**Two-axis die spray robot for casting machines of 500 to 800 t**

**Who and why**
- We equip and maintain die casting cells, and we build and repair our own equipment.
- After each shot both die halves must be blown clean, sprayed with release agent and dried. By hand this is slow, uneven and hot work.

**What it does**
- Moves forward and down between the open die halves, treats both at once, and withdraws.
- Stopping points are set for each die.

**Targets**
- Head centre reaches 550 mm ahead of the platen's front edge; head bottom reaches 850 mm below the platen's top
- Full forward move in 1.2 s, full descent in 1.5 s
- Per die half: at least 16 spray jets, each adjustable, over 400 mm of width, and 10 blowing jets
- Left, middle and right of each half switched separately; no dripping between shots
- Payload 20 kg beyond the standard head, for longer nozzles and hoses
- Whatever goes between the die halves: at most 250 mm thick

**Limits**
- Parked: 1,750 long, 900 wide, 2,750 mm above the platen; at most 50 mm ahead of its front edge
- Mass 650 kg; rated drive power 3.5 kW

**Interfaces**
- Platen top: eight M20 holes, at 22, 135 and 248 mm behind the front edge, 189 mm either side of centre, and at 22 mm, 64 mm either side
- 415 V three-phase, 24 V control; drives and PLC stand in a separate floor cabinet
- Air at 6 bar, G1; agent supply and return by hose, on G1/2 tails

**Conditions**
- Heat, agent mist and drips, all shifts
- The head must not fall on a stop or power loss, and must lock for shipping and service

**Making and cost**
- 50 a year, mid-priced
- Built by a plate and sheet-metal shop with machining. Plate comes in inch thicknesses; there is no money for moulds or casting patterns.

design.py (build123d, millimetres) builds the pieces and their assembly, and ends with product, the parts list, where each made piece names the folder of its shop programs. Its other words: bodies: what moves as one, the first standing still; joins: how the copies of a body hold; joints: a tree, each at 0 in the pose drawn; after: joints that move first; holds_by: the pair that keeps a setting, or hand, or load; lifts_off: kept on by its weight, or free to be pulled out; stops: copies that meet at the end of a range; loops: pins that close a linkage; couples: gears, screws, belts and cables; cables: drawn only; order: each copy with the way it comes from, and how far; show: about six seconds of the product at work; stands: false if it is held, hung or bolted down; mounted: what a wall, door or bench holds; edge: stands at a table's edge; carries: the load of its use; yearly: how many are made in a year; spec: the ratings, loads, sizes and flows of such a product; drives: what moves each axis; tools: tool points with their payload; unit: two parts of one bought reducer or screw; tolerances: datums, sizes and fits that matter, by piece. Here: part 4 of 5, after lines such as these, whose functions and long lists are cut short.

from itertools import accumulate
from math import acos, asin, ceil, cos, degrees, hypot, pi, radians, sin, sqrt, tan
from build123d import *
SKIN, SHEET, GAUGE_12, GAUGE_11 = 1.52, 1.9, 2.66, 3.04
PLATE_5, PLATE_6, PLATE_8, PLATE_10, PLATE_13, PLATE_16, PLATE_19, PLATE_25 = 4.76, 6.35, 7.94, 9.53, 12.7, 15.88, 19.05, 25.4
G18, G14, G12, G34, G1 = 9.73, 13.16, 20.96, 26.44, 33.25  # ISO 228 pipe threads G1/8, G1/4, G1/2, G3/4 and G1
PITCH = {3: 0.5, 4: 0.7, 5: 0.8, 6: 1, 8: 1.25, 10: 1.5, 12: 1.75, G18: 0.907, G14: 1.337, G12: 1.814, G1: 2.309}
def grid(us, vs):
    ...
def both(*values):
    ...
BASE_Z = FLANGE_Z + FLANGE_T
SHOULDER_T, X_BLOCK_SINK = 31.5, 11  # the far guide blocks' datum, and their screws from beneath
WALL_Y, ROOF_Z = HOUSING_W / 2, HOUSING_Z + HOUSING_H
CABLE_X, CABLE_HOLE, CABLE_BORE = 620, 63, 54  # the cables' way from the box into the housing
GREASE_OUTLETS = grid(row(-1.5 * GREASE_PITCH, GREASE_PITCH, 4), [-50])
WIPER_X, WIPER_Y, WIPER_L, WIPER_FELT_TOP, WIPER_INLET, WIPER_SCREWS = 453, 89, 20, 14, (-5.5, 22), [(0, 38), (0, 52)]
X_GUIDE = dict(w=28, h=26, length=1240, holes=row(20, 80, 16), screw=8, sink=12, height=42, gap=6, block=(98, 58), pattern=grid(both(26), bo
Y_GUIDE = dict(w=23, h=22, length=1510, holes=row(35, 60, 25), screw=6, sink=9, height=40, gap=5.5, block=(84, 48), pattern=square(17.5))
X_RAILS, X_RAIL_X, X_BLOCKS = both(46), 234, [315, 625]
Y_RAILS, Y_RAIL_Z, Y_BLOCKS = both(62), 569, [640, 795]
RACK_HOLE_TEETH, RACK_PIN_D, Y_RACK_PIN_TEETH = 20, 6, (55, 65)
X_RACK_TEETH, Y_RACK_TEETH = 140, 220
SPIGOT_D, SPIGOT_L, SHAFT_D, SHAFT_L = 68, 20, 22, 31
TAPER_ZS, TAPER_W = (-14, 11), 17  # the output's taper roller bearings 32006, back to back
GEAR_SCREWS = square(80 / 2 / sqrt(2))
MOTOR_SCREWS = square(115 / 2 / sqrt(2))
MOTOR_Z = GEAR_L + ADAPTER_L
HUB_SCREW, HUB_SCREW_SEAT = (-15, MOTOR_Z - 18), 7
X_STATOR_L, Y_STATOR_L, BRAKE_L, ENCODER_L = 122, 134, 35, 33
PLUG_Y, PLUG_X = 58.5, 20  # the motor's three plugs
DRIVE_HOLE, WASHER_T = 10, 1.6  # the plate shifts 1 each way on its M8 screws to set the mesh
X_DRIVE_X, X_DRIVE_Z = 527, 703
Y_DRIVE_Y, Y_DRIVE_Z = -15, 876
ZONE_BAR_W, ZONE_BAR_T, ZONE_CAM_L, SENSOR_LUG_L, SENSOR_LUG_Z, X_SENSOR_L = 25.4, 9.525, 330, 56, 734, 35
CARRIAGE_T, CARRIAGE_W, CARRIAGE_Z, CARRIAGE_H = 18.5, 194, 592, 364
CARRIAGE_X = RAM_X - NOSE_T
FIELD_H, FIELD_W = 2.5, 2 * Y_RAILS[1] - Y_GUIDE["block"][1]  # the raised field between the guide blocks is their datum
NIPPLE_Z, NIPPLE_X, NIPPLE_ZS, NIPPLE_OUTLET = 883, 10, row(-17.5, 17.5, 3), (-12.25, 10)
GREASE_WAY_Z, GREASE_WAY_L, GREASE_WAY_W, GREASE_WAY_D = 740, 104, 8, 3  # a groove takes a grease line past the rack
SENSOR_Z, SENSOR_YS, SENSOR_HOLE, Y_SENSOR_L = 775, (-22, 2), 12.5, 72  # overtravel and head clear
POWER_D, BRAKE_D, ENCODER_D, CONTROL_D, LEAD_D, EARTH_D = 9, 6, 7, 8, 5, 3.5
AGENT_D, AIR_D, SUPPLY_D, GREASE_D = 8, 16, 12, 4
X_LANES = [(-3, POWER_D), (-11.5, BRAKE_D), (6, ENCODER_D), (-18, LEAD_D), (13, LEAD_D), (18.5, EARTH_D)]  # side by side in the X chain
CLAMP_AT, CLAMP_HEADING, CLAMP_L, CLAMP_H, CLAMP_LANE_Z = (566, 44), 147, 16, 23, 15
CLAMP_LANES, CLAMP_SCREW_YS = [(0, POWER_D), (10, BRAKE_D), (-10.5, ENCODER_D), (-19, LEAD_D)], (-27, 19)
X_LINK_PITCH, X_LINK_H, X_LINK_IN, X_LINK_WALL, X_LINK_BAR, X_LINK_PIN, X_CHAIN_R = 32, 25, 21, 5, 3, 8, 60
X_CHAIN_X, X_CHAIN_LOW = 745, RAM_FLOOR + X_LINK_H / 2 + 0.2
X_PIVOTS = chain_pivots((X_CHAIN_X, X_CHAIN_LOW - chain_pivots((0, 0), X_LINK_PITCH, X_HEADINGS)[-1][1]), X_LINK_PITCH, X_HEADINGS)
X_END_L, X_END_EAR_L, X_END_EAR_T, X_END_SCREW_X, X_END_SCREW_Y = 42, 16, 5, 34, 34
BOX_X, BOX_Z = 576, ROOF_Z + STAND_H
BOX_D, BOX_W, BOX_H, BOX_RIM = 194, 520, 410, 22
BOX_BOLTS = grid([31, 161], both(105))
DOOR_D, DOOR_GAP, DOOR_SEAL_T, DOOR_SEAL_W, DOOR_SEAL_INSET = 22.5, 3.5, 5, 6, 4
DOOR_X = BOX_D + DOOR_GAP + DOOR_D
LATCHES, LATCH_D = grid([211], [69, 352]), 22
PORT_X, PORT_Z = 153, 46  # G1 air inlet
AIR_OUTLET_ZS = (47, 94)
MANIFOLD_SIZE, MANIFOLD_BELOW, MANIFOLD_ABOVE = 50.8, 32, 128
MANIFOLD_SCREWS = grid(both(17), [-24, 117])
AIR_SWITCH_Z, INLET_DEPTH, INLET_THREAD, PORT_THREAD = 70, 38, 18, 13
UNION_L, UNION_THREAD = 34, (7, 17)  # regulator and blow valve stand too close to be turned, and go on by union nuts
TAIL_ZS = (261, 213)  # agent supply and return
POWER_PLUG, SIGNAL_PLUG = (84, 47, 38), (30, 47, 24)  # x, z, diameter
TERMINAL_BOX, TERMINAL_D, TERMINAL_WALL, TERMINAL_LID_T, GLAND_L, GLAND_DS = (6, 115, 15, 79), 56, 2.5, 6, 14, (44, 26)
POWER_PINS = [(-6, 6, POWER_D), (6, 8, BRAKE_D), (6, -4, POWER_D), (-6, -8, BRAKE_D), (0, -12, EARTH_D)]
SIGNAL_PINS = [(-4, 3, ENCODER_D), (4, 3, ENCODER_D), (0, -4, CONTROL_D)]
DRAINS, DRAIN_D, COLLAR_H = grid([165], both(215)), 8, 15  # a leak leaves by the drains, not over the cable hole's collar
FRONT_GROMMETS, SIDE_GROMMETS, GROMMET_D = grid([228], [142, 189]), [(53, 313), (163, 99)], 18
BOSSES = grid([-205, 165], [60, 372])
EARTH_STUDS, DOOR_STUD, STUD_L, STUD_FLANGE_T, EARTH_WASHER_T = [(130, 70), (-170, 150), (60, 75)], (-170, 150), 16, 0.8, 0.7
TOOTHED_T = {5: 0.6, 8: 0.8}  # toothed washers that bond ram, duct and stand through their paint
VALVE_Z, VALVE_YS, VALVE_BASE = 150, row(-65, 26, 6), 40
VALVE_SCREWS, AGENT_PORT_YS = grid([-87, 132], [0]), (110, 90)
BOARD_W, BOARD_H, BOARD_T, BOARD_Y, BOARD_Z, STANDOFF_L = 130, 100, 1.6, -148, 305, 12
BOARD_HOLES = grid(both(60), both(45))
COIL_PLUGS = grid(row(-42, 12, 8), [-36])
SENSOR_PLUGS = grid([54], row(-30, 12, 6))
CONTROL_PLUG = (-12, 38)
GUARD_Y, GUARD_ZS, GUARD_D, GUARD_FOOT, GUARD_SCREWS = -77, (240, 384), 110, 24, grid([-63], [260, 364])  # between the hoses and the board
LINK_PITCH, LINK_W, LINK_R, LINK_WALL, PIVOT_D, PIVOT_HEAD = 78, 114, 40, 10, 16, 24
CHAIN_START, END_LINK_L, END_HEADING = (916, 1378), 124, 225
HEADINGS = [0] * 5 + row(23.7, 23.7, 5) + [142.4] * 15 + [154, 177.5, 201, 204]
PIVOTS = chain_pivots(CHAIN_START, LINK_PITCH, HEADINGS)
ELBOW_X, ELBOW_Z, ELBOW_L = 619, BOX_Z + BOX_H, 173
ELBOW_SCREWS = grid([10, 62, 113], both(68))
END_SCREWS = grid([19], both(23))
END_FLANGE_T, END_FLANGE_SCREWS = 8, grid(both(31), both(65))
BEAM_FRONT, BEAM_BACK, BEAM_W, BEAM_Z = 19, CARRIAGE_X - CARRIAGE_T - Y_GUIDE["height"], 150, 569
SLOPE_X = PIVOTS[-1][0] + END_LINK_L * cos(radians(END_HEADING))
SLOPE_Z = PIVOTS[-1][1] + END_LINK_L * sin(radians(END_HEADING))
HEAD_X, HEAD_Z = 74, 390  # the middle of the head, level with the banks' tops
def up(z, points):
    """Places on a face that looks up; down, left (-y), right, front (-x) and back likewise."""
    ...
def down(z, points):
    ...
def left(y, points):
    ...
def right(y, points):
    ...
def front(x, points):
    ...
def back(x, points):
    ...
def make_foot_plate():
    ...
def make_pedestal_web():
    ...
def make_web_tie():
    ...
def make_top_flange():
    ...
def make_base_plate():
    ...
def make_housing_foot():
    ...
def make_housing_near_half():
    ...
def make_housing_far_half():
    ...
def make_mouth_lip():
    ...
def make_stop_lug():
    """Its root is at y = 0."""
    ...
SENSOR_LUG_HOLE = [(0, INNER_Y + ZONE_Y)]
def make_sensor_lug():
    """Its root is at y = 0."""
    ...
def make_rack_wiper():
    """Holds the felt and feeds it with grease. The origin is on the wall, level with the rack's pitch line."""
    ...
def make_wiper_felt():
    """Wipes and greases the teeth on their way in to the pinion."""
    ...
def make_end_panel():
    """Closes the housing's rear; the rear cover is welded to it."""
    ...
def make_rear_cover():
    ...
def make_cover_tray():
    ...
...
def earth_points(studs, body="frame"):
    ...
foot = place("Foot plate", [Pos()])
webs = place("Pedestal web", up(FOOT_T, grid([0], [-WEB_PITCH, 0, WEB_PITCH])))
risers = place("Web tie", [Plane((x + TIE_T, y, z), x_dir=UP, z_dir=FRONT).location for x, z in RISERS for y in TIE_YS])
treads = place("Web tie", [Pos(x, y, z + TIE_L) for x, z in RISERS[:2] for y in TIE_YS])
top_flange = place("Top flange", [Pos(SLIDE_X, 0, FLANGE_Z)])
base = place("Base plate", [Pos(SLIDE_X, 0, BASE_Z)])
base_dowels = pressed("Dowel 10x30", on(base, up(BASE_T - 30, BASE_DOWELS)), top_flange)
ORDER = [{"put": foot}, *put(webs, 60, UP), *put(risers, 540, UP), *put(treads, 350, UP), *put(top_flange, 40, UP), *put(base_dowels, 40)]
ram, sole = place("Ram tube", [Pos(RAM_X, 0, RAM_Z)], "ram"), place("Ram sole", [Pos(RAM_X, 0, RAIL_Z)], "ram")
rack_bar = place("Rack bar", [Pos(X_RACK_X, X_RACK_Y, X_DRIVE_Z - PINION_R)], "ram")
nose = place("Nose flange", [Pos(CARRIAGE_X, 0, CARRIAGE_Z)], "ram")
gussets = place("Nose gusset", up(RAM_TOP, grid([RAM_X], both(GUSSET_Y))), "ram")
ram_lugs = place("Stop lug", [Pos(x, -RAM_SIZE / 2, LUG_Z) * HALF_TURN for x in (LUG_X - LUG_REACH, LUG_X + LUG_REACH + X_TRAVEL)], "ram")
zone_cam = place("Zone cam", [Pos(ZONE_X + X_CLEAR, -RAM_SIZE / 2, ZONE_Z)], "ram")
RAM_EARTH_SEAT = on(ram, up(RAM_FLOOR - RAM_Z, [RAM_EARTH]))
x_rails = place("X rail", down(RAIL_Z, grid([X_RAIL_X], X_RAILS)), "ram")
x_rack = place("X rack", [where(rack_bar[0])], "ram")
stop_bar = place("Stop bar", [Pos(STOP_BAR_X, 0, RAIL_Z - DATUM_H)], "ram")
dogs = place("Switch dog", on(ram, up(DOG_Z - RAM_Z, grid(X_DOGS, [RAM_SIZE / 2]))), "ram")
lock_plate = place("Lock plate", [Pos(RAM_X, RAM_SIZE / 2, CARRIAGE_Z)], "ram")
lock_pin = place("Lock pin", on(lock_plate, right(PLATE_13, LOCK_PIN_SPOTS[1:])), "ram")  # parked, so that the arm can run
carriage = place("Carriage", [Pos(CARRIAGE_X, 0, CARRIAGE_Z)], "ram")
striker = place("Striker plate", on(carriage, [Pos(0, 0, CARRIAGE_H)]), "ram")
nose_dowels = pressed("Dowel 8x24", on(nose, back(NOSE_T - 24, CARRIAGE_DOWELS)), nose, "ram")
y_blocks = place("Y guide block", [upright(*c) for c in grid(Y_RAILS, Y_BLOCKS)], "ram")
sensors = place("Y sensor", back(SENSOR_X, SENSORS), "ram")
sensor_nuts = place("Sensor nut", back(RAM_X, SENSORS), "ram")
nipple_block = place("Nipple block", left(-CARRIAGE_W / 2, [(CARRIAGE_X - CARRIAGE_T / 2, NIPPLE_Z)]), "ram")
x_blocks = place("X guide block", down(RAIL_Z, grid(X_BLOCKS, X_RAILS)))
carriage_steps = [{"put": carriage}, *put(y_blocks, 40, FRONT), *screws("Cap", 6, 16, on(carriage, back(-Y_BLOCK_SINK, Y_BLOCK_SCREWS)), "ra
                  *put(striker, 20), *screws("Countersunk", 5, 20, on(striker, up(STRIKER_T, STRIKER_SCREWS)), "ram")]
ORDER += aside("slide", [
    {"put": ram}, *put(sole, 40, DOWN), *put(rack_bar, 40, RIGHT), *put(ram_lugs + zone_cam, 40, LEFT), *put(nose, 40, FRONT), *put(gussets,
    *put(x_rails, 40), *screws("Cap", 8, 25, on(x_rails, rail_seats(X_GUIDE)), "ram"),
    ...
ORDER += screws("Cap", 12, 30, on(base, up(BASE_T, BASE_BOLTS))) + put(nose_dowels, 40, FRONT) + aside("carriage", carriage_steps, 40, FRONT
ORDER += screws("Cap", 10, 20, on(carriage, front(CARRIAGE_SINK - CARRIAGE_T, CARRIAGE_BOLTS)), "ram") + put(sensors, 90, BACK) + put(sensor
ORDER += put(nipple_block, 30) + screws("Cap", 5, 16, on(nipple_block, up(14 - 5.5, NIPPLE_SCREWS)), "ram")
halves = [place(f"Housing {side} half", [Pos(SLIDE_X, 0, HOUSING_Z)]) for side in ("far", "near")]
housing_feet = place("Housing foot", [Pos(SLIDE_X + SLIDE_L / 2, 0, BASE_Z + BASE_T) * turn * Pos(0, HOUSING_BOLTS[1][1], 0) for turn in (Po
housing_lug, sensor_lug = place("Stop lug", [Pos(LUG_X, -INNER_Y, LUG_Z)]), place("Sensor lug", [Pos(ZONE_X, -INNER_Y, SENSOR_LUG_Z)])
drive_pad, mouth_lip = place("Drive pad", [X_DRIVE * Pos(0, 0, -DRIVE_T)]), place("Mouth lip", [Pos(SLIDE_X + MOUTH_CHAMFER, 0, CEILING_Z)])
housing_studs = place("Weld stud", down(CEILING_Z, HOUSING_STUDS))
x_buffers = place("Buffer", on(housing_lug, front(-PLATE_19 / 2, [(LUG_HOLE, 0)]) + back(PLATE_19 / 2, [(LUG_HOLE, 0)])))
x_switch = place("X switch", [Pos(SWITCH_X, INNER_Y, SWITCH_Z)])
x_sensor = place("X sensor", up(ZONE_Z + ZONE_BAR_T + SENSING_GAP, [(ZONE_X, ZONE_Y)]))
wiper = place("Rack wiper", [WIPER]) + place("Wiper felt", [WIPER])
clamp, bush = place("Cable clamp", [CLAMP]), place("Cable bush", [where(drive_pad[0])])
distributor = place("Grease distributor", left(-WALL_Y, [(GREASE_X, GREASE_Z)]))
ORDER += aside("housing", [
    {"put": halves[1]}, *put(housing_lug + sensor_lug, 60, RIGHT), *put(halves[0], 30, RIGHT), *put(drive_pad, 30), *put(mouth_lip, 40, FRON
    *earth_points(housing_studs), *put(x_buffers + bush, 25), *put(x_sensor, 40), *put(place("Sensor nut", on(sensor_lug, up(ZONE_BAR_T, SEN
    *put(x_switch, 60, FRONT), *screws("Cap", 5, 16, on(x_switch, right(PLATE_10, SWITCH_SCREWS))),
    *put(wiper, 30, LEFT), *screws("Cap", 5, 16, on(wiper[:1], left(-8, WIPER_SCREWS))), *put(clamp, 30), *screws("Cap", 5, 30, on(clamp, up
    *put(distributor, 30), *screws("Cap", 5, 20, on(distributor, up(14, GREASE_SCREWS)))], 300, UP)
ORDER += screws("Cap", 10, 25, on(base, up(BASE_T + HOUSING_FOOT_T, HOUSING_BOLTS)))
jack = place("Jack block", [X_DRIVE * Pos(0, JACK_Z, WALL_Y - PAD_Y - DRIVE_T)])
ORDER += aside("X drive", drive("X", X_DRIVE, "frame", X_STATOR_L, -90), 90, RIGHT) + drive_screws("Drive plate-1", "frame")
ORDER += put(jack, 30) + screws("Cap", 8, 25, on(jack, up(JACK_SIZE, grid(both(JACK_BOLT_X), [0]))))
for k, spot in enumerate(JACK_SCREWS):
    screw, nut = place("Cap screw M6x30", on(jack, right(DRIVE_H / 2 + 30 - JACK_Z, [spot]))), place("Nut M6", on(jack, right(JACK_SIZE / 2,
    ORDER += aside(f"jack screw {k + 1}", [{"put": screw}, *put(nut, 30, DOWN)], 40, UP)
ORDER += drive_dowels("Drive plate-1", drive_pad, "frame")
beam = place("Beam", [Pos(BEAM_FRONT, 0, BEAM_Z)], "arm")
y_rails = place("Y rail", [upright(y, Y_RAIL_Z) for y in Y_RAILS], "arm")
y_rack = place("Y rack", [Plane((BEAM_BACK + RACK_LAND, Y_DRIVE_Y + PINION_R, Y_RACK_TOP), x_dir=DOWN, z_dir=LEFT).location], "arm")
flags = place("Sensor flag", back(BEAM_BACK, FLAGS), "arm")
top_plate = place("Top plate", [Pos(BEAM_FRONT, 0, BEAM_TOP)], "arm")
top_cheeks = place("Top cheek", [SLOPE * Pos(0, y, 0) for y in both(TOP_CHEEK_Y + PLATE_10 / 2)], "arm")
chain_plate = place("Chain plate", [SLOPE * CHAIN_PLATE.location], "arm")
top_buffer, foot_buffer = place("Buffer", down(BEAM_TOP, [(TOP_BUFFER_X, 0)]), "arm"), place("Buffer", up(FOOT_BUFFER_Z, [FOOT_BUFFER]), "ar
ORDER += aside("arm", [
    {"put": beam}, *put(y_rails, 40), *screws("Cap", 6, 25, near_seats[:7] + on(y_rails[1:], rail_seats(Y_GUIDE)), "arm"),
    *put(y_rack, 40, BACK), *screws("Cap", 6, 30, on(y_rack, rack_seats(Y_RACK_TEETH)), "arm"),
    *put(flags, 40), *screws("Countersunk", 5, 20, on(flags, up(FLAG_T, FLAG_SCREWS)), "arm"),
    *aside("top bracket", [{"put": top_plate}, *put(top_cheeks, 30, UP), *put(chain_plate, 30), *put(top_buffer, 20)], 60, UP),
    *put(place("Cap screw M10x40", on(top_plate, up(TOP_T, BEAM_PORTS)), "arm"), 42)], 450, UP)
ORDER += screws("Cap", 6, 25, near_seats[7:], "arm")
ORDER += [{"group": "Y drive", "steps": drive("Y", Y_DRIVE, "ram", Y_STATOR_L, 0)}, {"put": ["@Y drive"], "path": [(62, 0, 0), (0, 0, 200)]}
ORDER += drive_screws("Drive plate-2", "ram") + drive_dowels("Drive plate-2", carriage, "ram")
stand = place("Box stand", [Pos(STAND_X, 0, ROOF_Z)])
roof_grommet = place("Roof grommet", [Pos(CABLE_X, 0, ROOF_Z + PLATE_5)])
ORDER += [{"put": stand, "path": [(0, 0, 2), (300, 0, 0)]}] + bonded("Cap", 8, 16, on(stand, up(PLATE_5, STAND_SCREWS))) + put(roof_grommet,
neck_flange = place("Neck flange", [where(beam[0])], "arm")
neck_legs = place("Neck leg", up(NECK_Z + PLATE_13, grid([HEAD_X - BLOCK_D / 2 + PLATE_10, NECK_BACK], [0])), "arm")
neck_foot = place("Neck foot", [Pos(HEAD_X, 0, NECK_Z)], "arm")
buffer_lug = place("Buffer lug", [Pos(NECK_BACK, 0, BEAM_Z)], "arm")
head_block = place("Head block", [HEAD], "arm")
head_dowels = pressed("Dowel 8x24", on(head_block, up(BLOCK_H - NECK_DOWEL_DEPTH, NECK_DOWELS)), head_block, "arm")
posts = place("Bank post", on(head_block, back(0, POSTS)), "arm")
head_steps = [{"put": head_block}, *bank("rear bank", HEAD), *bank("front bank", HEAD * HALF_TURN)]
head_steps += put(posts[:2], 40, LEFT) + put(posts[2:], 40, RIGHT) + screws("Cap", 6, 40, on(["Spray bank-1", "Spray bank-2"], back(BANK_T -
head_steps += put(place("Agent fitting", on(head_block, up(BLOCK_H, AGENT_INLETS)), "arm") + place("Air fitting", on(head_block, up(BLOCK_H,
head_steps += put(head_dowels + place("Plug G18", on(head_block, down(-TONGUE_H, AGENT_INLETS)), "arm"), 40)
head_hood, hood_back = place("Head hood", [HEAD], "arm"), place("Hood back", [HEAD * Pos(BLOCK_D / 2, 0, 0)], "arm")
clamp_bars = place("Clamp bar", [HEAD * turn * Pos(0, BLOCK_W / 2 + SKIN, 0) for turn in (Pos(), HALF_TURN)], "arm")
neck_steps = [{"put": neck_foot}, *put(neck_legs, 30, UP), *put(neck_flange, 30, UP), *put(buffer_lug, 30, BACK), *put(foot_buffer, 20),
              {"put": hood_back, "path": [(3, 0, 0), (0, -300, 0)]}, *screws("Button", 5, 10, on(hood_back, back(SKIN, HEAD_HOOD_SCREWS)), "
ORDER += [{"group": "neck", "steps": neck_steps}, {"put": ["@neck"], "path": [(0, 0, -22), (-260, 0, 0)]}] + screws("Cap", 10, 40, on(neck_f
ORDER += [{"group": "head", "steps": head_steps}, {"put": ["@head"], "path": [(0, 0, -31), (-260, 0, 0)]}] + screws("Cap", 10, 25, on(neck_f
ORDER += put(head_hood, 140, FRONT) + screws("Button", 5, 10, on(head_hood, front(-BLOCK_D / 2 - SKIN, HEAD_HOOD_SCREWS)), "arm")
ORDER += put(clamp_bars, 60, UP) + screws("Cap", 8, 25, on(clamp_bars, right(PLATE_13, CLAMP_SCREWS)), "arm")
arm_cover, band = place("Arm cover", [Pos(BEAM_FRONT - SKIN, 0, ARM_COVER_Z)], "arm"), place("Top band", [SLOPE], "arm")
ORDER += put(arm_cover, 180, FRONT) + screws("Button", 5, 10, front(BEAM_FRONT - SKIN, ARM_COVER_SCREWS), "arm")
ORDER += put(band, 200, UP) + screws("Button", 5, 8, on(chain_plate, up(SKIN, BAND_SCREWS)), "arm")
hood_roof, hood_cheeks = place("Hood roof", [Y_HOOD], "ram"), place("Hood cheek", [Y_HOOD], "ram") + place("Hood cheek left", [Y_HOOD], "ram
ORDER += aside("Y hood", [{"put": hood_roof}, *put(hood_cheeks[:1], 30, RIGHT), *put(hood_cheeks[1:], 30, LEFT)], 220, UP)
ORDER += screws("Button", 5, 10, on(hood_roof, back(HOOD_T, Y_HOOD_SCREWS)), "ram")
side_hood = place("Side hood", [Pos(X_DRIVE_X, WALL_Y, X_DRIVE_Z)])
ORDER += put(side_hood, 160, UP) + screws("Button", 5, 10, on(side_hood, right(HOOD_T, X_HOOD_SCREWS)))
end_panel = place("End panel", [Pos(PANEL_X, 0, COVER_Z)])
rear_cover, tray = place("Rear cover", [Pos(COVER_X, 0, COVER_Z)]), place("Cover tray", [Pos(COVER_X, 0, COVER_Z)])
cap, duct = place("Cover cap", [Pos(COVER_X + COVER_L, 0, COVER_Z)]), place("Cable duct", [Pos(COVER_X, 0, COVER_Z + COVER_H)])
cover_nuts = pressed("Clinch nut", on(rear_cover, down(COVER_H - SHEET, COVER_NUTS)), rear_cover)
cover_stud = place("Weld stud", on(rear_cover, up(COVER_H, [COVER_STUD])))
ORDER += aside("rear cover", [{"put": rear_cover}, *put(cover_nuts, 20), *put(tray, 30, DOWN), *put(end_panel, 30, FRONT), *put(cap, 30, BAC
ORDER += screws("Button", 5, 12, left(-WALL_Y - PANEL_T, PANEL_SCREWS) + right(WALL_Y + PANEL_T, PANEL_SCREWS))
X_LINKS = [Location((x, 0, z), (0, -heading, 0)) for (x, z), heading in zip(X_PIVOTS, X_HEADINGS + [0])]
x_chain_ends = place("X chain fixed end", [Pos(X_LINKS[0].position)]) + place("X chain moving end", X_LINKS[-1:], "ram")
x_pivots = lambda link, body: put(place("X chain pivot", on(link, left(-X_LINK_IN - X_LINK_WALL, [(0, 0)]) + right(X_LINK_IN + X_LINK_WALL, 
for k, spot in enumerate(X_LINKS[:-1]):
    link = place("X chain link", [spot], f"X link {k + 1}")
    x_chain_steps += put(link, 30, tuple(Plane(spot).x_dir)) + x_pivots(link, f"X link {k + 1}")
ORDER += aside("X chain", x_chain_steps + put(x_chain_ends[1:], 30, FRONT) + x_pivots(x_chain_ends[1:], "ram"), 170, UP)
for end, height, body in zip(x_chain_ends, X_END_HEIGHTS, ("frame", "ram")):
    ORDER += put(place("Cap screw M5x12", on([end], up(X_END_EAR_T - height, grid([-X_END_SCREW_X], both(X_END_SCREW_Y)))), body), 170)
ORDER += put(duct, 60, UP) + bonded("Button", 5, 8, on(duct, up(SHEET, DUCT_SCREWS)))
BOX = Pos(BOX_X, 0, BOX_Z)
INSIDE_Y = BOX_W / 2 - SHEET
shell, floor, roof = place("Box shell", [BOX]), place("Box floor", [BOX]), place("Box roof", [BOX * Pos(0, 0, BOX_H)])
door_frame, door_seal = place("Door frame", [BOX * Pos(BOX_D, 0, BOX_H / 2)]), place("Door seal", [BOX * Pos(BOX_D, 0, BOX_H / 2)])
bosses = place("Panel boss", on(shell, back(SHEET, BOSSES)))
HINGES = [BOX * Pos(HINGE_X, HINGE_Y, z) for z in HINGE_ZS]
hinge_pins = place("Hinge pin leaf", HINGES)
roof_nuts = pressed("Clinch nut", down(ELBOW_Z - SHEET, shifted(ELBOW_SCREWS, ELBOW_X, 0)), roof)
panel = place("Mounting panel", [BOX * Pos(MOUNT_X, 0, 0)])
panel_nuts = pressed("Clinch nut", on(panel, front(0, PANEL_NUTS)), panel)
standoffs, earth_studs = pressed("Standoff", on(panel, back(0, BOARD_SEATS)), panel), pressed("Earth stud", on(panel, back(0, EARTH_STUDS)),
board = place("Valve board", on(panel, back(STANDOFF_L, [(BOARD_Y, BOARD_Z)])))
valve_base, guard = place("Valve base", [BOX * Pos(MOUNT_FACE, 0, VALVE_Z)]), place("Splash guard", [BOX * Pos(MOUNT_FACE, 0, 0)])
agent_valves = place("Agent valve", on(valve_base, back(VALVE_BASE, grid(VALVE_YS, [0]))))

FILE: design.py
agent_switch = place("Pressure switch", on(valve_base, up(VALVE_BASE / 2, [(VALVE_BASE / 2, AGENT_PORT_YS[0])])))
panel_steps = [{"put": panel}, *put(panel_nuts, 20), *put(standoffs + earth_studs, 30, FRONT), *earth_nuts(on(panel, back(GAUGE_12, EARTH_STUDS))),
               *put(board, 20), *screws("Button", 3, 6, on(board, up(BOARD_T, BOARD_HOLES))), *put(guard, 30, BACK), *screws("Button", 5, 8, on(guard, back(SKIN, GUARD_SCREWS))),
               *put(valve_base + agent_valves, 30, BACK), *screws("Cap", 5, 45, on(valve_base, back(VALVE_BASE, VALVE_SCREWS))), *put(agent_switch, 30)]
manifold = place("Air manifold", [BOX * Pos(PORT_X, INSIDE_Y, PORT_Z)])
UNIONS = on(manifold, left(-MANIFOLD_SIZE, grid([0], AIR_OUTLET_ZS)))
union_nipples, union_sockets = place("Union nipple", UNIONS), place("Union socket", UNIONS)
regulator = place("Regulator", on(union_sockets[:1], [Pos(0, 0, UNION_L)]))
air_valves = place("Air valve", on(regulator, [Pos(0, 0, 55)]) + on(union_sockets[1:], [Pos(0, 0, UNION_L)]))
air_switch = place("Pressure switch", on(manifold, front(-MANIFOLD_SIZE / 2, [(-MANIFOLD_SIZE / 2, AIR_SWITCH_Z)])))
plugs = place("Plug G14", on(manifold, right(0, grid([0], AIR_OUTLET_ZS)))) + place("Plug G12", on(manifold, up(MANIFOLD_ABOVE, [(0, -MANIFOLD_SIZE / 2)])))
air_steps = [{"put": manifold}, *put(plugs + air_switch + union_nipples, 30),
             *aside("atomising air", [{"put": union_sockets[:1]}, *put(regulator, 30), *put(air_valves[:1], 30)], 30, LEFT),
             *aside("blowing air", [{"put": union_sockets[1:]}, *put(air_valves[1:], 30)], 30, LEFT)]
TAILS = grid([PORT_X], TAIL_ZS)
tails, tail_nuts = place("Hose tail", on(shell, right(BOX_W / 2, TAILS))), place("Tail nut", on(shell, left(INSIDE_Y, TAILS)))
strainer, return_valve = (place(name, on(shell, [spot * Rot(0, 0, 90)])) for name, spot in zip(("Strainer", "Return valve"), left(INSIDE_Y - 8, TAILS)))
sockets = place("Power receptacle", on(shell, right(BOX_W / 2, [POWER_PLUG[:2]]))) + place("Signal receptacle", on(shell, right(BOX_W / 2, [SIGNAL_PLUG[:2]])))
terminal_box = place("Terminal box", on(shell, left(INSIDE_Y, [(0, 0)])))
terminal_lid = place("Terminal lid", on(terminal_box, [Pos(0, 0, TERMINAL_D)]))
socket_nuts = place("Power receptacle nut", on(terminal_box, up(TERMINAL_WALL, [POWER_PLUG[:2]]))) + place("Signal receptacle nut", on(terminal_box, up(TERMINAL_WALL, [SIGNAL_PLUG[:2]])))
grommets = place("Blind grommet", on(shell, left(-BOX_W / 2, SIDE_GROMMETS) + front(0, FRONT_GROMMETS)))
cable_grommet = place("Cable grommet", [Pos(CABLE_X, 0, BOX_Z + SHEET)])
join("snap", grommets, shell)
join("snap", cable_grommet, floor)
ORDER += aside("box", [{"put": shell}, *put(bosses, 30), *put(floor, 30, DOWN), *aside("roof", [{"put": roof}, *put(roof_nuts, 20)], 30, UP), *put(door_frame, 30, BACK),
                       *put(hinge_pins, 30, LEFT), *put(door_seal, 20, BACK), *put(grommets + cable_grommet, 20)], 60, UP)
ORDER += [{"put": place("Cap screw M8x16", on(floor, up(SHEET, BOX_BOLTS))), "path": [(0, 0, 45), (BOX_D, 0, 0)]}] + put(place("Nut M8", on(floor, down(-PLATE_5, BOX_BOLTS))), 12)
ORDER += [{"put": terminal_box, "path": [(0, -25, 0), (0, 0, 10), (BOX_D, 0, 0)]}] + put(sockets, 50) + put(socket_nuts, 70)

ORDER += aside("panel", panel_steps, BOX_D + 20, BACK) + screws("Cap", 6, 12, on(panel, back(GAUGE_12, BOSSES)))
ORDER += [{"put": terminal_lid, "path": [(0, -10, 0), (0, 0, 10), (BOX_D, 0, 0)]}]
ORDER += [{"group": "air set", "steps": air_steps}, {"put": ["@air set"], "path": [(0, -25, 0), (0, 0, 12), (150, 0, 0)]}]
ORDER += screws("Button", 5, 12, on(manifold, right(SHEET, MANIFOLD_SCREWS)))
ORDER += put(tail_nuts, 20) + put(strainer + return_valve, 30) + put(tails, 50)  # these two are held still, and the tails are turned into them
door, hinge_eyes = place("Door", [BOX * Pos(DOOR_X, 0, BOX_H / 2)], "door"), place("Hinge eye leaf", HINGES, "door")
door_rim = place("Door frame", [BOX * Pos(BOX_D + DOOR_GAP + SHEET, 0, BOX_H / 2)], "door")
door_stud = place("Weld stud", on(shell, front(DOOR_X - SHEET, [DOOR_STUD])), "door")
join("weld", hinge_eyes + door_rim + door_stud, door)
LATCH_PLACES = on(shell, back(DOOR_X, LATCHES))
door_steps = [{"put": door}, *put(door_rim, 30, FRONT), *put(hinge_eyes, 20, LEFT), *earth_points(door_stud, "door")]
for k, spot in enumerate(LATCH_PLACES):
    latch, cam = f"latch {k + 1}", spot * Pos(0, 0, -LATCH_L)
    door_steps += put(place("Latch housing", [spot], "door") + place("Latch spindle", [spot], latch), 40) + put(place("Latch nut", [spot * down(-SHEET, [(0, 0)])[0]], "door"), 40)
    door_steps += put(place("Latch cam", [cam], latch), 20, FRONT) + screws("Button", 5, 8, [cam * down(-3, [(0, 0)])[0]], latch)
ORDER += [{"group": "door", "steps": door_steps}, {"put": ["@door"], "path": [(0, 0, 11), (0, -10, 0), (60, 0, 0)]}]

# ---------------------------------------------------------------- elbow and chain
ELBOW = Pos(ELBOW_X, 0, ELBOW_Z)
elbow_base, elbow_skins = place("Elbow base", [ELBOW]), place("Elbow roof", [ELBOW]) + place("Elbow sill", [ELBOW])
elbow_cheeks = place("Elbow cheek", [ELBOW * Pos(0, y, 0) for y in both((LINK_W + GAUGE_11) / 2)])
join("weld", elbow_cheeks, elbow_base + elbow_skins)
LINKS = [Location((x, 0, z), (0, -heading, 0)) for (x, z), heading in zip(PIVOTS, HEADINGS + [END_HEADING])]
chain_end = place("Chain fixed end", [Pos(ELBOW_X + ELBOW_L, 0, CHAIN_START[1])])
chain_steps = [{"put": chain_end}]
for k, spot in enumerate(LINKS):
    piece, pivot, body = ("Chain link", "Chain pivot", f"link {k + 1}") if k < len(HEADINGS) else ("Chain moving end", "Chain end pivot", "arm")
    link = place(piece, [spot], body)
    chain_steps += put(link, 100, tuple(Plane(spot).x_dir)) + put(place(pivot, on(link, left(-LINK_W / 2, [(0, 0)]) + right(LINK_W / 2, [(0, 0)])), body), 20)
ORDER += aside("elbow", [{"put": elbow_base}, *put(elbow_cheeks, 30, UP), *put(elbow_skins[1:], 110, UP), *put(elbow_skins[:1], 110, UP)], 30, UP)
ORDER += screws("Button", 5, 10, on(elbow_base, up(GAUGE_11, ELBOW_SCREWS))) + aside("chain", chain_steps, 60, BACK)
ORDER += screws("Button", 6, 12, on(chain_end, left(-LINK_W / 2 - GAUGE_11, END_SCREWS) + right(LINK_W / 2 + GAUGE_11, END_SCREWS)))
ORDER += screws("Cap", 6, 16, on(chain_plate, up(END_FLANGE_T, END_FLANGE_SCREWS)), "arm")


# ================================================================ cables and hoses
def run(body, d, corners, radius=0):
    """Points and headings along straight runs whose corners are rounded to that radius, or to a little over three diameters."""
    corners = [Vector(c) for c in corners]
    ways = [(b - a).normalized() for a, b in zip(corners, corners[1:])]
    points = [(corners[0], ways[0])]
    for corner, a, b in zip(corners[1:], ways, ways[1:]):
        lead = max((radius or 3.3 * d) * tan(radians(a.get_angle(b)) / 2), d)
        points += [(corner - a * lead, a), (corner + b * lead, b)]
    return [[body, tuple(p), tuple(way)] for p, way in points + [(corners[-1], ways[-1])]]


def cable(d, finish, *runs):
    return {"d": d, "finish": finish, "through": [point for points in runs for point in points]}


def at(copy, *point):
    return (where(copy) * Pos(*point)).position


ORANGE, GREEN, GREEN_YELLOW, GREY, BLUE, CLEAR_HOSE = "#e07a1e plastic", "#2f8f46 plastic", "#9bbf2a plastic", "#55585a plastic", "#2a63b8 plastic", "#e4e4dc plastic"
coil_plugs, sensor_plugs = ([at(board[0], u, v, BOARD_T) for u, v in plugs] for plugs in (COIL_PLUGS, SENSOR_PLUGS))
power_pins, signal_pins = ([at(socket, u, v, -36) for u, v, _ in pins] for socket, pins in zip(sockets, (POWER_PINS, SIGNAL_PINS)))
in_clamp = lambda x, lane: at(clamp[0], x, CLAMP_LANES[lane][0], CLAMP_LANE_Z)
ring_lug = lambda stud, way: at(stud, 0, 0, 10) + Vector(way).normalized() * 3


def out_of_gland(pin):
    return [pin, (pin.X, 160, pin.Z)]


def from_socket(pin, x, y, rise=0):
    """Out of the terminal box, and along the box's floor to a place in the cable hole."""
    return [*out_of_gland(pin), (x, 90, pin.Z + rise), (x, y, pin.Z + rise)]


def from_board(k, x, y):
    """From a sensor plug down to a place in the cable hole."""
    plug, out = sensor_plugs[k], BOX_X + 60 + 6 * k
    return [plug, (out, plug.Y, plug.Z), (out, plug.Y, BOX_Z + 62 + 6 * k), (x, y, BOX_Z + 62 + 6 * k)]


def motor_plugs(axis, length):
    return at(f"{axis} motor stator-1", 0, PLUG_Y, length - 45), at(f"{axis} motor brake-1", -PLUG_X, PLUG_Y, 6), at(f"{axis} motor encoder-1", PLUG_X, PLUG_Y, 2)


def through_clamp(lane, start):
    """Down the cable hole, then through the clamp under the housing's roof."""
    bend = in_clamp(-55, lane)
    return [*start(bend.X, bend.Y), bend, in_clamp(46, lane)]


def to_x_motor(k, finish, pin, plug):
    lane, d = X_DRIVE_X - BUSH_LANES[k][0], BUSH_LANES[k][1]
    spread = [(lane, 250, plug.Z), (plug.X, 300, plug.Z)] if k else []
    return cable(d, finish, run("frame", d, [*through_clamp(k, lambda x, y: from_socket(pin, x, y)), (lane, 103, plug.Z), *spread, plug]))


def to_ram(k, finish, start, end):
    """Through the X chain, whose end brackets grip it, and on inside the ram."""
    y, d = X_LANES[k]
    links = [[f"X link {n + 1}", tuple((spot * Pos(X_LINK_PITCH / 2, y, 0)).position), tuple(Plane(spot).x_dir)] for n, spot in enumerate(X_LINKS[:-1])]
    fixed, moving = (at(copy, -X_END_SCREW_X, y, 0) for copy in x_chain_ends)
    level = [(start[-1][0], y, fixed.Z)] if start[-1][2] > ROOF_Z else []
    return cable(d, finish, run("frame", d, [*start, *level, fixed]), links, run("ram", d, [moving, *end]))


def to_nose(k, height, x, y):
    """Forward over the ram's floor to a place under the nose slot."""
    lane, z = X_LANES[k][0], X_CHAIN_LOW + height
    return [(980, lane, X_CHAIN_LOW), (800, lane, z), (500, y, z), (x, y, z)]


def to_y_motor(k, finish, pin, hole_x, height, x, plug, rise=0):
    up_and_over = [(x, 28, 790), (x, 37, 830), (x, 37, plug.Z), (330, plug.Y, plug.Z), plug]
    return to_ram(k, finish, from_socket(pin, hole_x, X_LANES[k][0], rise), to_nose(k, height, x, 28) + up_and_over)


def to_head(d, finish, start, lane, fitting, height):
    """Up through the box's roof, along the chain, and down inside the beam."""
    end, rise_x = at(fitting, 0, 0, height), ELBOW_X + 70
    side = 0 if d == AIR_D else 14 if end.X > HEAD_X else -14
    x, y = HEAD_X + side, max(min(end.Y, 40), -40)
    links = [[f"link {k + 1}", tuple((spot * Pos(LINK_PITCH / 2, lane, 0)).position), tuple(Plane(spot).x_dir)] for k, spot in enumerate(LINKS[:-1])]
    down_beam = [(LINKS[-1] * Pos(LINK_PITCH / 2, lane, 0)).position, (HEAD_X, lane, SLOPE_Z - SLOPE_X + HEAD_X), (HEAD_X, lane, 2000), (x, lane, 1800), (x, y, 1400)]
    in_neck = [(x, y, BEAM_Z - 24), (end.X, end.Y, end.Z + 18)] if side else []
    return cable(d, finish, run("frame", d, [*start, (rise_x, lane, ELBOW_Z - 40), (rise_x, lane, CHAIN_START[1]), (CHAIN_START[0] - LINK_PITCH / 2, lane, CHAIN_START[1])]),
                 links, run("arm", d, [c for k, c in enumerate(down_beam) if side or k != 2] + in_neck + [end]))


def to_coil(k, start, z):
    plug = coil_plugs[k]
    return cable(LEAD_D, GREY, run("frame", LEAD_D, [start, (start.X, start.Y, z), (start.X, plug.Y, z), (start.X, plug.Y, plug.Z), plug]))


def to_switch(k, start):
    plug, x, y = sensor_plugs[k], start[-1].X, start[-1].Y
    return cable(LEAD_D, GREY, run("frame", LEAD_D, [*start, (x, y, plug.Z), (BOX_X + 169, y - 30, plug.Z), (BOX_X + 169, plug.Y, plug.Z), plug]))


x_plugs, y_plugs = motor_plugs("X", X_STATOR_L), motor_plugs("Y", Y_STATOR_L)
control_plug, switch_lead = at(board[0], *CONTROL_PLUG, BOARD_T), at(x_switch[0], 17, -24, 76)
stud_tip, strap_start, bond_start, strap_end = (at(copy, 0, 0, STUD_L) for copy in earth_studs + door_stud)
sensor_lead, bond_end = at(x_sensor[0], 0, 0, X_SENSOR_L), ring_lug(housing_studs[0], (-1, 2, 0))
ram_bond, cover_bond = ring_lug(housing_studs[1], RIGHT), ring_lug(housing_studs[2], BACK)
earth = lambda corners: cable(EARTH_D, GREEN_YELLOW, run("frame", EARTH_D, corners))
CABLES = [
    to_x_motor(0, ORANGE, power_pins[0], x_plugs[0]), to_x_motor(1, GREY, power_pins[1], x_plugs[1]), to_x_motor(2, GREEN, signal_pins[0], x_plugs[2]),
    to_y_motor(0, ORANGE, power_pins[2], CABLE_X + 11, 4, 226, y_plugs[0]), to_y_motor(1, GREY, power_pins[3], CABLE_X + 4, -6, 213, y_plugs[1], 6),
    to_y_motor(2, GREEN, signal_pins[1], CABLE_X + 14, 14, 238, y_plugs[2], -14),
    *[to_ram(3 + k, GREY, from_board(k, CABLE_X + dx, X_LANES[3 + k][0]), [*to_nose(3 + k, 22, 235, y), (235, y, SENSOR_Z), at(sensors[k], 0, 0, Y_SENSOR_L)])
      for k, (dx, y) in enumerate(zip((10, 20), SENSOR_YS))],
    cable(LEAD_D, GREY, run("frame", LEAD_D, [*through_clamp(3, lambda x, y: from_board(2, x, y)), (440, switch_lead.Y, switch_lead.Z), switch_lead])),
    cable(LEAD_D, GREY, run("frame", LEAD_D, [*from_board(3, CABLE_X - 8, -12), (CABLE_X - 8, -12, sensor_lead.Z + 28), sensor_lead + (0, 0, 28), sensor_lead])),
    to_switch(4, [at(agent_switch[0], 0, 0, 54)]), to_switch(5, [at(air_switch[0], 0, 0, 54), at(air_switch[0], 0, 0, 78)]),
    *[to_coil(k, at(valve, 0, 36, 29), BOX_Z + 204 + 5.5 * k) for k, valve in enumerate(agent_valves)],
    *[to_coil(6 + k, at(valve, 6 * k - 61, 16, 18), BOX_Z + 232) for k, valve in enumerate(air_valves)],
    cable(CONTROL_D, GREY, run("frame", CONTROL_D, [*out_of_gland(signal_pins[2]), (BOX_X + 48, 100, BOX_Z + 100), (BOX_X + 48, -130, BOX_Z + 100), (BOX_X + 64, -228, BOX_Z + 100),
                                                   (BOX_X + 64, -228, control_plug.Z), (BOX_X + 64, control_plug.Y, control_plug.Z), control_plug])),
    earth([*out_of_gland(power_pins[4]), (BOX_X + 70, stud_tip.Y, stud_tip.Z), stud_tip]),
    cable(EARTH_D, GREEN_YELLOW, run("frame", EARTH_D, [strap_start, strap_start + (16, 0, 0), strap_start + (16, 0, -85), strap_start + (60, 0, -85)]),
          run("door", EARTH_D, [strap_end + (-30, 0, -70), strap_end + (-30, 0, 0), strap_end])),  # hangs slack, so that the door opens fully
    earth([bond_start, (CABLE_X - 2, bond_start.Y, bond_start.Z), (CABLE_X - 2, -21, bond_start.Z), (CABLE_X - 2, -21, bond_end.Z), bond_end]),
    earth([cover_bond, cover_bond + (45, 6, -2), ring_lug(cover_stud[0], FRONT)]),
    to_ram(5, GREEN_YELLOW, [ram_bond, ram_bond + (0, 20, -15), (ram_bond.X, X_LANES[5][0], ram_bond.Z - 15), (ram_bond.X + 30, X_LANES[5][0], X_PIVOTS[0][1])], [(1045, X_LANES[5][0], X_CHAIN_LOW), RAM_EARTH_SEAT[0].position + (3, 0, 3)]),
]
for valve, y in zip(strainer + return_valve, AGENT_PORT_YS[::-1]):
    start, port = at(valve, 0, 0, 74), at(valve_base[0], VALVE_BASE + 20, y, 0)
    CABLES.append(cable(SUPPLY_D, CLEAR_HOSE, run("frame", SUPPLY_D, [start, (start.X, port.Y, start.Z), port + (36, 0, 0), port])))
for y, lane, k in zip(VALVE_YS, (-38, -29, -20, 20, 29, 38), (0, 3, 1, 4, 2, 5)):
    outlet = at(valve_base[0], VALVE_BASE / 2, y, VALVE_BASE / 2 + 18)
    CABLES.append(to_head(AGENT_D, CLEAR_HOSE, [outlet, outlet + (0, 0, 70)], lane, f"Agent fitting-{k + 1}", 22))
for k, (valve, y, lane) in enumerate(zip(air_valves, (-20, 8.5), both(8.5))):
    outlet = at(valve, 0, 0, 85)
    CABLES.append(to_head(AIR_D, BLUE, [outlet, (outlet.X, y, outlet.Z), (outlet.X, y, BOX_Z + 230)], lane, f"Air fitting-{k + 1}", 28))

# The distributor's outlets feed the two front blocks, the rack's wiper, and through a tee the two rear blocks
GREASE_LOW, WIPER_FEED = BASE_Z + SHOULDER_T + 2.5, at(wiper[0], -WIPER_L / 2, *WIPER_INLET)
block_feeds = [Vector(x + s * X_GUIDE["block"][0] / 2, y, GREASE_LOW) for x, s in zip(X_BLOCKS, (1, -1)) for y in X_RAILS]
for k, feed in zip((0, 1, 3, 3, 2), block_feeds + [WIPER_FEED]):
    outlet, wall = at(distributor[0], *GREASE_OUTLETS[k], -2), -117
    rise = [(outlet.X, feed.Y, feed.Z)] if feed.Z > GREASE_LOW else []
    CABLES.append(cable(GREASE_D, CLEAR_HOSE, run("frame", GREASE_D, [outlet, (outlet.X, wall, outlet.Z), (outlet.X, wall, GREASE_LOW), (outlet.X, feed.Y, GREASE_LOW), *rise, feed])))

near, far, teeth = (at(nipple_block[0], NIPPLE_OUTLET[0], v, NIPPLE_OUTLET[1]) for v in NIPPLE_ZS)
near_end, far_end = (Vector(near.X, y, Y_BLOCKS[0] + Y_GUIDE["block"][0] / 2) for y in Y_RAILS)
groove_x = CARRIAGE_X - CARRIAGE_T + GREASE_WAY_D - GREASE_D / 2 - 0.5
# A tee in each rail's line feeds its upper block too
for way in ([near, (near.X, -93.5, near.Z), (near.X, -93.5, near_end.Z + 36), near_end + (0, 0, 36), near_end],
            [far, (far.X, -89, far.Z), (far.X, -89, GREASE_WAY_Z), (far.X, -40, GREASE_WAY_Z), (groove_x, -20, GREASE_WAY_Z), (groove_x, 40, GREASE_WAY_Z), (far.X, far_end.Y, GREASE_WAY_Z), far_end],
            [teeth, (teeth.X, Y_DRIVE_Y - 22, teeth.Z)]):
    CABLES.append(cable(GREASE_D, CLEAR_HOSE, run("ram", GREASE_D, way)))


def copies(name, piece):
    return [spot * piece for spot in PLACES[name]]


if __name__ == "__main__":
    assembly = Compound(children=[
        *copies("Foot plate", make_foot_plate()),  # Foot plate
        *copies("Pedestal web", make_pedestal_web()),  # Pedestal web
        *copies("Web tie", make_web_tie()),  # Web tie
        *copies("Top flange", make_top_flange()),  # Top flange
        *copies("Base plate", make_base_plate()),  # Base plate
        *copies("X guide block", make_guide_block(X_GUIDE)),  # X guide block
        *copies("Ram tube", make_ram_tube()),  # Ram tube
        *copies("Ram sole", make_ram_sole()),  # Ram sole
        *copies("Zone cam", make_zone_cam()),  # Zone cam
        *copies("Rack bar", make_rack_bar()),  # Rack bar
        *copies("Nose flange", make_nose_flange()),  # Nose flange
        *copies("Nose gusset", make_nose_gusset()),  # Nose gusset
        *copies("Stop lug", make_stop_lug()),  # Stop lug
        *copies("X rail", make_rail(X_GUIDE)),  # X rail
        *copies("X rack", make_rack(X_RACK_TEETH)),  # X rack
        *copies("Stop bar", make_stop_bar()),  # Stop bar
        *copies("Switch dog", make_switch_dog()),  # Switch dog
        *copies("Lock plate", make_lock_plate()),  # Lock plate
        *copies("Lock pin", make_lock_pin()),  # Lock pin
        *copies("Carriage", make_carriage()),  # Carriage
        *copies("Striker plate", make_striker_plate()),  # Striker plate
        *copies("Y guide block", make_guide_block(Y_GUIDE)),  # Y guide block
        *copies("Y sensor", make_proximity_sensor(Y_SENSOR_L)),  # Y sensor
        *copies("X sensor", make_proximity_sensor(X_SENSOR_L)),  # X sensor
        *copies("Sensor nut", make_nut(12, 18, 6)),  # Sensor nut
        *copies("Nipple block", make_nipple_block()),  # Nipple block
        *copies("Cable clamp", make_cable_clamp()),  # Cable clamp
        *copies("Housing far half", make_housing_far_half()),  # Housing far half
        *copies("Housing near half", make_housing_near_half()),  # Housing near half
        *copies("Housing foot", make_housing_foot()),  # Housing foot
        *copies("Sensor lug", make_sensor_lug()),  # Sensor lug
        *copies("Drive pad", make_drive_pad()),  # Drive pad
        *copies("Mouth lip", make_mouth_lip()),  # Mouth lip
        *copies("Rack wiper", make_rack_wiper()),  # Rack wiper
        *copies("Wiper felt", make_wiper_felt()),  # Wiper felt
        *copies("Cable bush", make_cable_bush()),  # Cable bush
        *copies("Buffer", make_buffer()),  # Buffer
        *copies("X switch", make_limit_switch()),  # X switch
        *copies("Grease distributor", make_grease_distributor()),  # Grease distributor
        *copies("Jack block", make_jack_block()),  # Jack block
        *copies("Drive plate", make_drive_plate()),  # Drive plate
        *copies("X gearhead case", make_gearhead_case()),  # X gearhead case

        *copies("X gearhead bearing", make_bearing(30, 55, 13)),  # X gearhead bearing
        *copies("X gearhead output bearing", make_bearing(30, 55, TAPER_W)),  # X gearhead output bearing
        *copies("X gearhead output", make_gearhead_output()),  # X gearhead output
        *copies("X gearhead input", make_gearhead_input()),  # X gearhead input
        *copies("X motor stator", make_motor_stator(X_STATOR_L)),  # X motor stator
        *copies("X motor bearing", make_bearing(20, 42, 12)),  # X motor bearing
        *copies("X motor brake", make_motor_brake()),  # X motor brake
        *copies("X motor encoder", make_motor_encoder()),  # X motor encoder
        *copies("X motor rotor", make_motor_rotor(X_STATOR_L)),  # X motor rotor
        *copies("Key", make_key()),  # Key
        *copies("Pinion", make_pinion()),  # Pinion
        *copies("End disc", make_end_disc()),  # End disc
        *copies("Washer M8", make_ring(8.4, 16, WASHER_T)),  # Washer M8
        *copies("Beam", make_beam()),  # Beam
        *copies("Y rail", make_rail(Y_GUIDE)),  # Y rail
        *copies("Y rack", make_rack(Y_RACK_TEETH, Y_RACK_PIN_TEETH)),  # Y rack
        *copies("Sensor flag", make_sensor_flag()),  # Sensor flag
        *copies("Top plate", make_top_plate()),  # Top plate
        *copies("Top cheek", make_top_cheek()),  # Top cheek
        *copies("Chain plate", make_chain_plate()),  # Chain plate
        *copies("Y gearhead case", make_gearhead_case()),  # Y gearhead case
        *copies("Y gearhead bearing", make_bearing(30, 55, 13)),  # Y gearhead bearing
        *copies("Y gearhead output bearing", make_bearing(30, 55, TAPER_W)),  # Y gearhead output bearing
        *copies("Y gearhead output", make_gearhead_output()),  # Y gearhead output
        *copies("Y gearhead input", make_gearhead_input()),  # Y gearhead input
        *copies("Y motor stator", make_motor_stator(Y_STATOR_L)),  # Y motor stator
        *copies("Y motor bearing", make_bearing(20, 42, 12)),  # Y motor bearing
        *copies("Y motor brake", make_motor_brake()),  # Y motor brake
        *copies("Y motor encoder", make_motor_encoder()),  # Y motor encoder
        *copies("Y motor rotor", make_motor_rotor(Y_STATOR_L)),  # Y motor rotor
        *copies("Box stand", make_box_stand()),  # Box stand
        *copies("Roof grommet", make_cable_grommet(PLATE_5 + PLATE_10, 3)),  # Roof grommet
        *copies("Neck flange", make_neck_flange()),  # Neck flange
        *copies("Neck leg", make_neck_leg()),  # Neck leg
        *copies("Neck foot", make_neck_foot()),  # Neck foot
        *copies("Buffer lug", make_buffer_lug()),  # Buffer lug
        *copies("Head block", make_head_block()),  # Head block
        *copies("Bank post", make_bank_post()),  # Bank post
        *copies("Spray bank", make_spray_bank()),  # Spray bank
        *copies("Bank lid", make_bank_lid()),  # Bank lid
        *copies("Nozzle body", make_nozzle_body()),  # Nozzle body
        *copies("Needle", make_needle()),  # Needle
        *copies("Check valve", make_check_valve()),  # Check valve
        *copies("Feed seal", make_o_ring(8, 2)),  # Feed seal
        *copies("Nozzle seal", make_o_ring(8, 2)),  # Nozzle seal
        *copies("Needle seal", make_o_ring(3.3, 1)),  # Needle seal
        *copies("Spray tip", make_spray_tip()),  # Spray tip
        *copies("Blow tip", make_blow_tip()),  # Blow tip
        *copies("Agent fitting", make_push_in_fitting(G18, 13, 8, 22)),  # Agent fitting
        *copies("Air fitting", make_push_in_fitting(G12, 24, 16, 28)),  # Air fitting
        *copies("Head hood", make_head_hood()),  # Head hood
        *copies("Hood back", make_hood_back()),  # Hood back
        *copies("Clamp bar", make_clamp_bar()),  # Clamp bar
        *copies("Arm cover", make_arm_cover()),  # Arm cover
        *copies("Top band", make_top_band()),  # Top band
        *copies("Hood roof", make_hood_roof()),  # Hood roof
        *copies("Hood cheek", make_hood_cheek()),  # Hood cheek
        *copies("Hood cheek left", make_hood_cheek_left()),  # Hood cheek left
        *copies("Side hood", make_side_hood()),  # Side hood
        *copies("End panel", make_end_panel()),  # End panel
        *copies("Rear cover", make_rear_cover()),  # Rear cover
        *copies("Cover tray", make_cover_tray()),  # Cover tray
        *copies("Cover cap", make_cover_cap()),  # Cover cap
        *copies("Cable duct", make_cable_duct()),  # Cable duct
        *copies("X chain fixed end", make_x_chain_end(X_END_HEIGHTS[0], False)),  # X chain fixed end
        *copies("X chain link", make_x_chain_link()),  # X chain link
        *copies("X chain pivot", make_x_chain_pivot()),  # X chain pivot
        *copies("X chain moving end", make_x_chain_end(X_END_HEIGHTS[1], True)),  # X chain moving end
        *copies("Clinch nut", make_clinch_nut()),  # Clinch nut
        *copies("Box shell", make_box_shell()),  # Box shell
        *copies("Box floor", make_box_floor()),  # Box floor
        *copies("Box roof", make_box_roof()),  # Box roof
        *copies("Door frame", make_door_frame()),  # Door frame
        *copies("Door seal", make_door_seal()),  # Door seal
        *copies("Panel boss", make_panel_boss()),  # Panel boss
        *copies("Hinge pin leaf", make_hinge_pin_leaf()),  # Hinge pin leaf
        *copies("Mounting panel", make_mounting_panel()),  # Mounting panel
        *copies("Standoff", make_ring(3, 4.2, STANDOFF_L)),  # Standoff
        *copies("Earth stud", make_ring(0, 6, STUD_L)),  # Earth stud
        *copies("Valve board", make_valve_board()),  # Valve board
        *copies("Splash guard", make_splash_guard()),  # Splash guard
        *copies("Valve base", make_valve_base()),  # Valve base
        *copies("Agent valve", make_agent_valve()),  # Agent valve
        *copies("Pressure switch", make_pressure_switch()),  # Pressure switch
        *copies("Earth washer", make_ring(6.4, 11, EARTH_WASHER_T)),  # Earth washer
        *copies("Earth washer M5", make_ring(5.3, 10, TOOTHED_T[5])),  # Earth washer M5
        *copies("Earth washer M8", make_ring(8.4, 15, TOOTHED_T[8])),  # Earth washer M8
        *copies("Nut M6", make_nut(6, 10, 5.2)),  # Nut M6
        *copies("Air manifold", make_air_manifold()),  # Air manifold
        *copies("Union nipple", make_union_nipple()),  # Union nipple
        *copies("Union socket", make_union_socket()),  # Union socket
        *copies("Regulator", make_regulator()),  # Regulator
        *copies("Air valve", make_air_valve()),  # Air valve
        *copies("Plug G18", make_pipe_plug(G18)),  # Plug G18
        *copies("Plug G14", make_pipe_plug(G14)),  # Plug G14
        *copies("Plug G12", make_pipe_plug(G12)),  # Plug G12
        *copies("Hose tail", make_hose_tail()),  # Hose tail
        *copies("Tail nut", make_nut(G12, 26, 6)),  # Tail nut
        *copies("Strainer", make_strainer()),  # Strainer
        *copies("Return valve", make_return_valve()),  # Return valve
        *copies("Terminal box", make_terminal_box()),  # Terminal box
        *copies("Terminal lid", make_terminal_lid()),  # Terminal lid
        *copies("Power receptacle", make_receptacle(POWER_PLUG[2])),  # Power receptacle
        *copies("Signal receptacle", make_receptacle(SIGNAL_PLUG[2])),  # Signal receptacle
        *copies("Power receptacle nut", make_nut(POWER_PLUG[2], 44, 6)),  # Power receptacle nut
        *copies("Signal receptacle nut", make_nut(SIGNAL_PLUG[2], 30, 6)),  # Signal receptacle nut
        *copies("Blind grommet", make_grommet()),  # Blind grommet
        *copies("Cable grommet", make_cable_grommet(SHEET, COLLAR_H)),  # Cable grommet
        *copies("Nut M8", make_nut(8, 13, 6.8)),  # Nut M8
        *copies("Door", make_door()),  # Door
        *copies("Hinge eye leaf", make_hinge_eye_leaf()),  # Hinge eye leaf
        *copies("Weld stud", make_weld_stud()),  # Weld stud
        *copies("Latch housing", make_latch_housing()),  # Latch housing
        *copies("Latch spindle", make_latch_spindle()),  # Latch spindle
        *copies("Latch nut", make_nut(LATCH_D, 27, 5)),  # Latch nut
        *copies("Latch cam", make_latch_cam()),  # Latch cam
        *copies("Elbow base", make_elbow_base()),  # Elbow base
        *copies("Elbow roof", make_elbow_roof()),  # Elbow roof
        *copies("Elbow sill", make_elbow_sill()),  # Elbow sill
        *copies("Elbow cheek", make_elbow_cheek()),  # Elbow cheek
        *copies("Chain fixed end", make_chain_fixed_end()),  # Chain fixed end
        *copies("Chain link", make_chain_link()),  # Chain link
        *copies("Chain pivot", make_chain_pivot()),  # Chain pivot
        *copies("Chain moving end", make_chain_moving_end()),  # Chain moving end
        *copies("Chain end pivot", make_chain_pivot()),  # Chain end pivot
        *copies("Button screw M3x6", make_button_screw(3, 6)),  # Button screw M3x6
        *copies("Button screw M4x6", make_button_screw(4, 6)),  # Button screw M4x6
        *copies("Button screw M5x8", make_button_screw(5, 8)),  # Button screw M5x8
        *copies("Button screw M5x10", make_button_screw(5, 10)),  # Button screw M5x10
        *copies("Button screw M5x12", make_button_screw(5, 12)),  # Button screw M5x12
        *copies("Button screw M6x12", make_button_screw(6, 12)),  # Button screw M6x12
        *copies("Cap screw M4x30", make_cap_screw(4, 30)),  # Cap screw M4x30
        *copies("Cap screw M5x12", make_cap_screw(5, 12)),  # Cap screw M5x12
        *copies("Cap screw M5x16", make_cap_screw(5, 16)),  # Cap screw M5x16
        *copies("Cap screw M5x20", make_cap_screw(5, 20)),  # Cap screw M5x20
        *copies("Cap screw M5x30", make_cap_screw(5, 30)),  # Cap screw M5x30
        *copies("Cap screw M5x45", make_cap_screw(5, 45)),  # Cap screw M5x45
        *copies("Cap screw M6x12", make_cap_screw(6, 12)),  # Cap screw M6x12
        *copies("Cap screw M6x16", make_cap_screw(6, 16)),  # Cap screw M6x16
        *copies("Cap screw M6x20", make_cap_screw(6, 20)),  # Cap screw M6x20
        *copies("Cap screw M6x25", make_cap_screw(6, 25)),  # Cap screw M6x25
        *copies("Cap screw M6x30", make_cap_screw(6, 30)),  # Cap screw M6x30
        *copies("Cap screw M6x40", make_cap_screw(6, 40)),  # Cap screw M6x40
        *copies("Cap screw M8x16", make_cap_screw(8, 16)),  # Cap screw M8x16
        *copies("Cap screw M8x25", make_cap_screw(8, 25)),  # Cap screw M8x25
        *copies("Cap screw M8x30", make_cap_screw(8, 30)),  # Cap screw M8x30
        *copies("Cap screw M8x40", make_cap_screw(8, 40)),  # Cap screw M8x40
        *copies("Cap screw M10x20", make_cap_screw(10, 20)),  # Cap screw M10x20
        *copies("Cap screw M10x25", make_cap_screw(10, 25)),  # Cap screw M10x25
        *copies("Cap screw M10x40", make_cap_screw(10, 40)),  # Cap screw M10x40
        *copies("Cap screw M12x30", make_cap_screw(12, 30)),  # Cap screw M12x30
        *copies("Countersunk screw M4x16", make_countersunk_screw(4, 16)),  # Countersunk screw M4x16
        *copies("Countersunk screw M5x20", make_countersunk_screw(5, 20)),  # Countersunk screw M5x20
        *copies("Countersunk screw M6x16", make_countersunk_screw(6, 16)),  # Countersunk screw M6x16
        *copies("Set screw M4x5", make_set_screw(4, 5)),  # Set screw M4x5
        *copies("Dowel 8x24", make_dowel(8, 24)),  # Dowel 8x24
        *copies("Dowel 10x30", make_dowel(10, 30)),  # Dowel 10x30
    ])


# ================================================================ the product
WHITE, YELLOW, BLACK = "#d3d5c3 paint", "#e0cc1e paint", "#151515 paint"
GREY_ANODISED = "#7d7a70 aluminium"
PLATE, THIN, ALLOY, STAINLESS = "mild steel S235", "steel DC01", "aluminium 6061-T6", "stainless steel 304"
WET_SCREWS = ["Cap screw M4x30", "Cap screw M6x40", "Cap screw M8x40", "Countersunk screw M4x16", "Button screw M4x6", "Set screw M4x5"]  # on the head, in the spray
STANDARDS = {"Cap": "ISO4762", "Button": "ISO7380", "Countersunk": "ISO10642", "Set": "ISO4026"}


def made(names, material, finish, **more):
    return {name: {"folder": name.lower().replace(" ", "_"), "material": material, "finish": finish, **more} for name in names.split(", ")}


def bought(name, material, finish, grams, threads=()):
    return {"bought": name, "material": material, "finish": finish, "grams": grams, "threads": list(threads)}


def threads(places, d, depth, male=False, pitch=None):
    """Threads that run in from these places."""
    return [{"male": male, "d": d, "pitch": pitch or PITCH[d], "from": tuple(p.position), "to": tuple((p * Pos(0, 0, -depth)).position)} for p in places]


ORIGIN = [(0, 0)]
CHAIN = "closed cable chain 62 x 94, pitch 78, radius 150, with stops against bending back, and end brackets that have brass inserts and tie combs"
X_CHAIN = "cable chain 19 x 42, pitch 32, radius 60, with stops against bending back, and end brackets that grip the cables"
RACK_WIPER = "felt rack lubricator for module 2, with holder"
UNION, TERMINALS = "pipe union G1/2, male and female, with its seal", "terminal box IP66, 109 x 64 x 62, with two multiple glands"
VALVE_BANK = "valve bank of six 2/2 solenoid valves for release agent, 24 V 2.5 W each"
LATCH = "quarter-turn latch 22 mm"


def drive_pieces(axis, gearhead, motor, stator_grams, rotor_grams):
    return {
        f"{axis} gearhead case": bought(gearhead, PLATE, "#8c887a steel", 2600, threads(down(0, GEAR_SCREWS), 6, 12) + threads(up(MOTOR_Z, MOTOR_SCREWS), 8, 18)),
        f"{axis} gearhead output": bought(gearhead, "alloy steel 42CrMo4", "steel", 1500, threads(down(-SPIGOT_L - SHAFT_L, ORIGIN), 6, 16)),
        f"{axis} gearhead input": bought(gearhead, "alloy steel 42CrMo4", "steel", 450, threads(right(-0.75, [HUB_SCREW]), 6, 14)),
        f"{axis} gearhead bearing": bought(gearhead, "bearing steel 100Cr6", "steel", 115),
        f"{axis} gearhead output bearing": bought(gearhead, "bearing steel 100Cr6", "steel", 170),
        f"{axis} motor stator": bought(motor, ALLOY, BLACK, stator_grams),
        f"{axis} motor rotor": bought(motor, "steel C45", "steel", rotor_grams),
        f"{axis} motor bearing": bought(motor, "bearing steel 100Cr6", "steel", 70),
        f"{axis} motor brake": bought(motor, PLATE, BLACK, 1000),
        f"{axis} motor encoder": bought(motor, ALLOY, BLACK, 250)}


PIECES = {
    **made("Foot plate, Pedestal web, Web tie, Top flange, Base plate, Housing near half, Housing far half, Housing foot, Drive pad, Mouth lip, Stop lug, Ram tube, Ram sole, Rack bar, Zone cam, "
           "Switch dog, Nose flange, Nose gusset, Striker plate, Drive plate, Jack block, End panel, Box stand, Panel boss, Top plate, Top cheek, Chain plate, "
           "Neck flange, Neck leg, Neck foot, Buffer lug", PLATE, WHITE),
    **made("Carriage", PLATE, WHITE, threads=threads(back(0, SENSOR_SEATS), 12, CARRIAGE_T + FIELD_H, pitch=1)),
    **made("Sensor lug", PLATE, WHITE, threads=threads(up(ZONE_BAR_T, SENSOR_LUG_HOLE), 12, ZONE_BAR_T, pitch=1)),
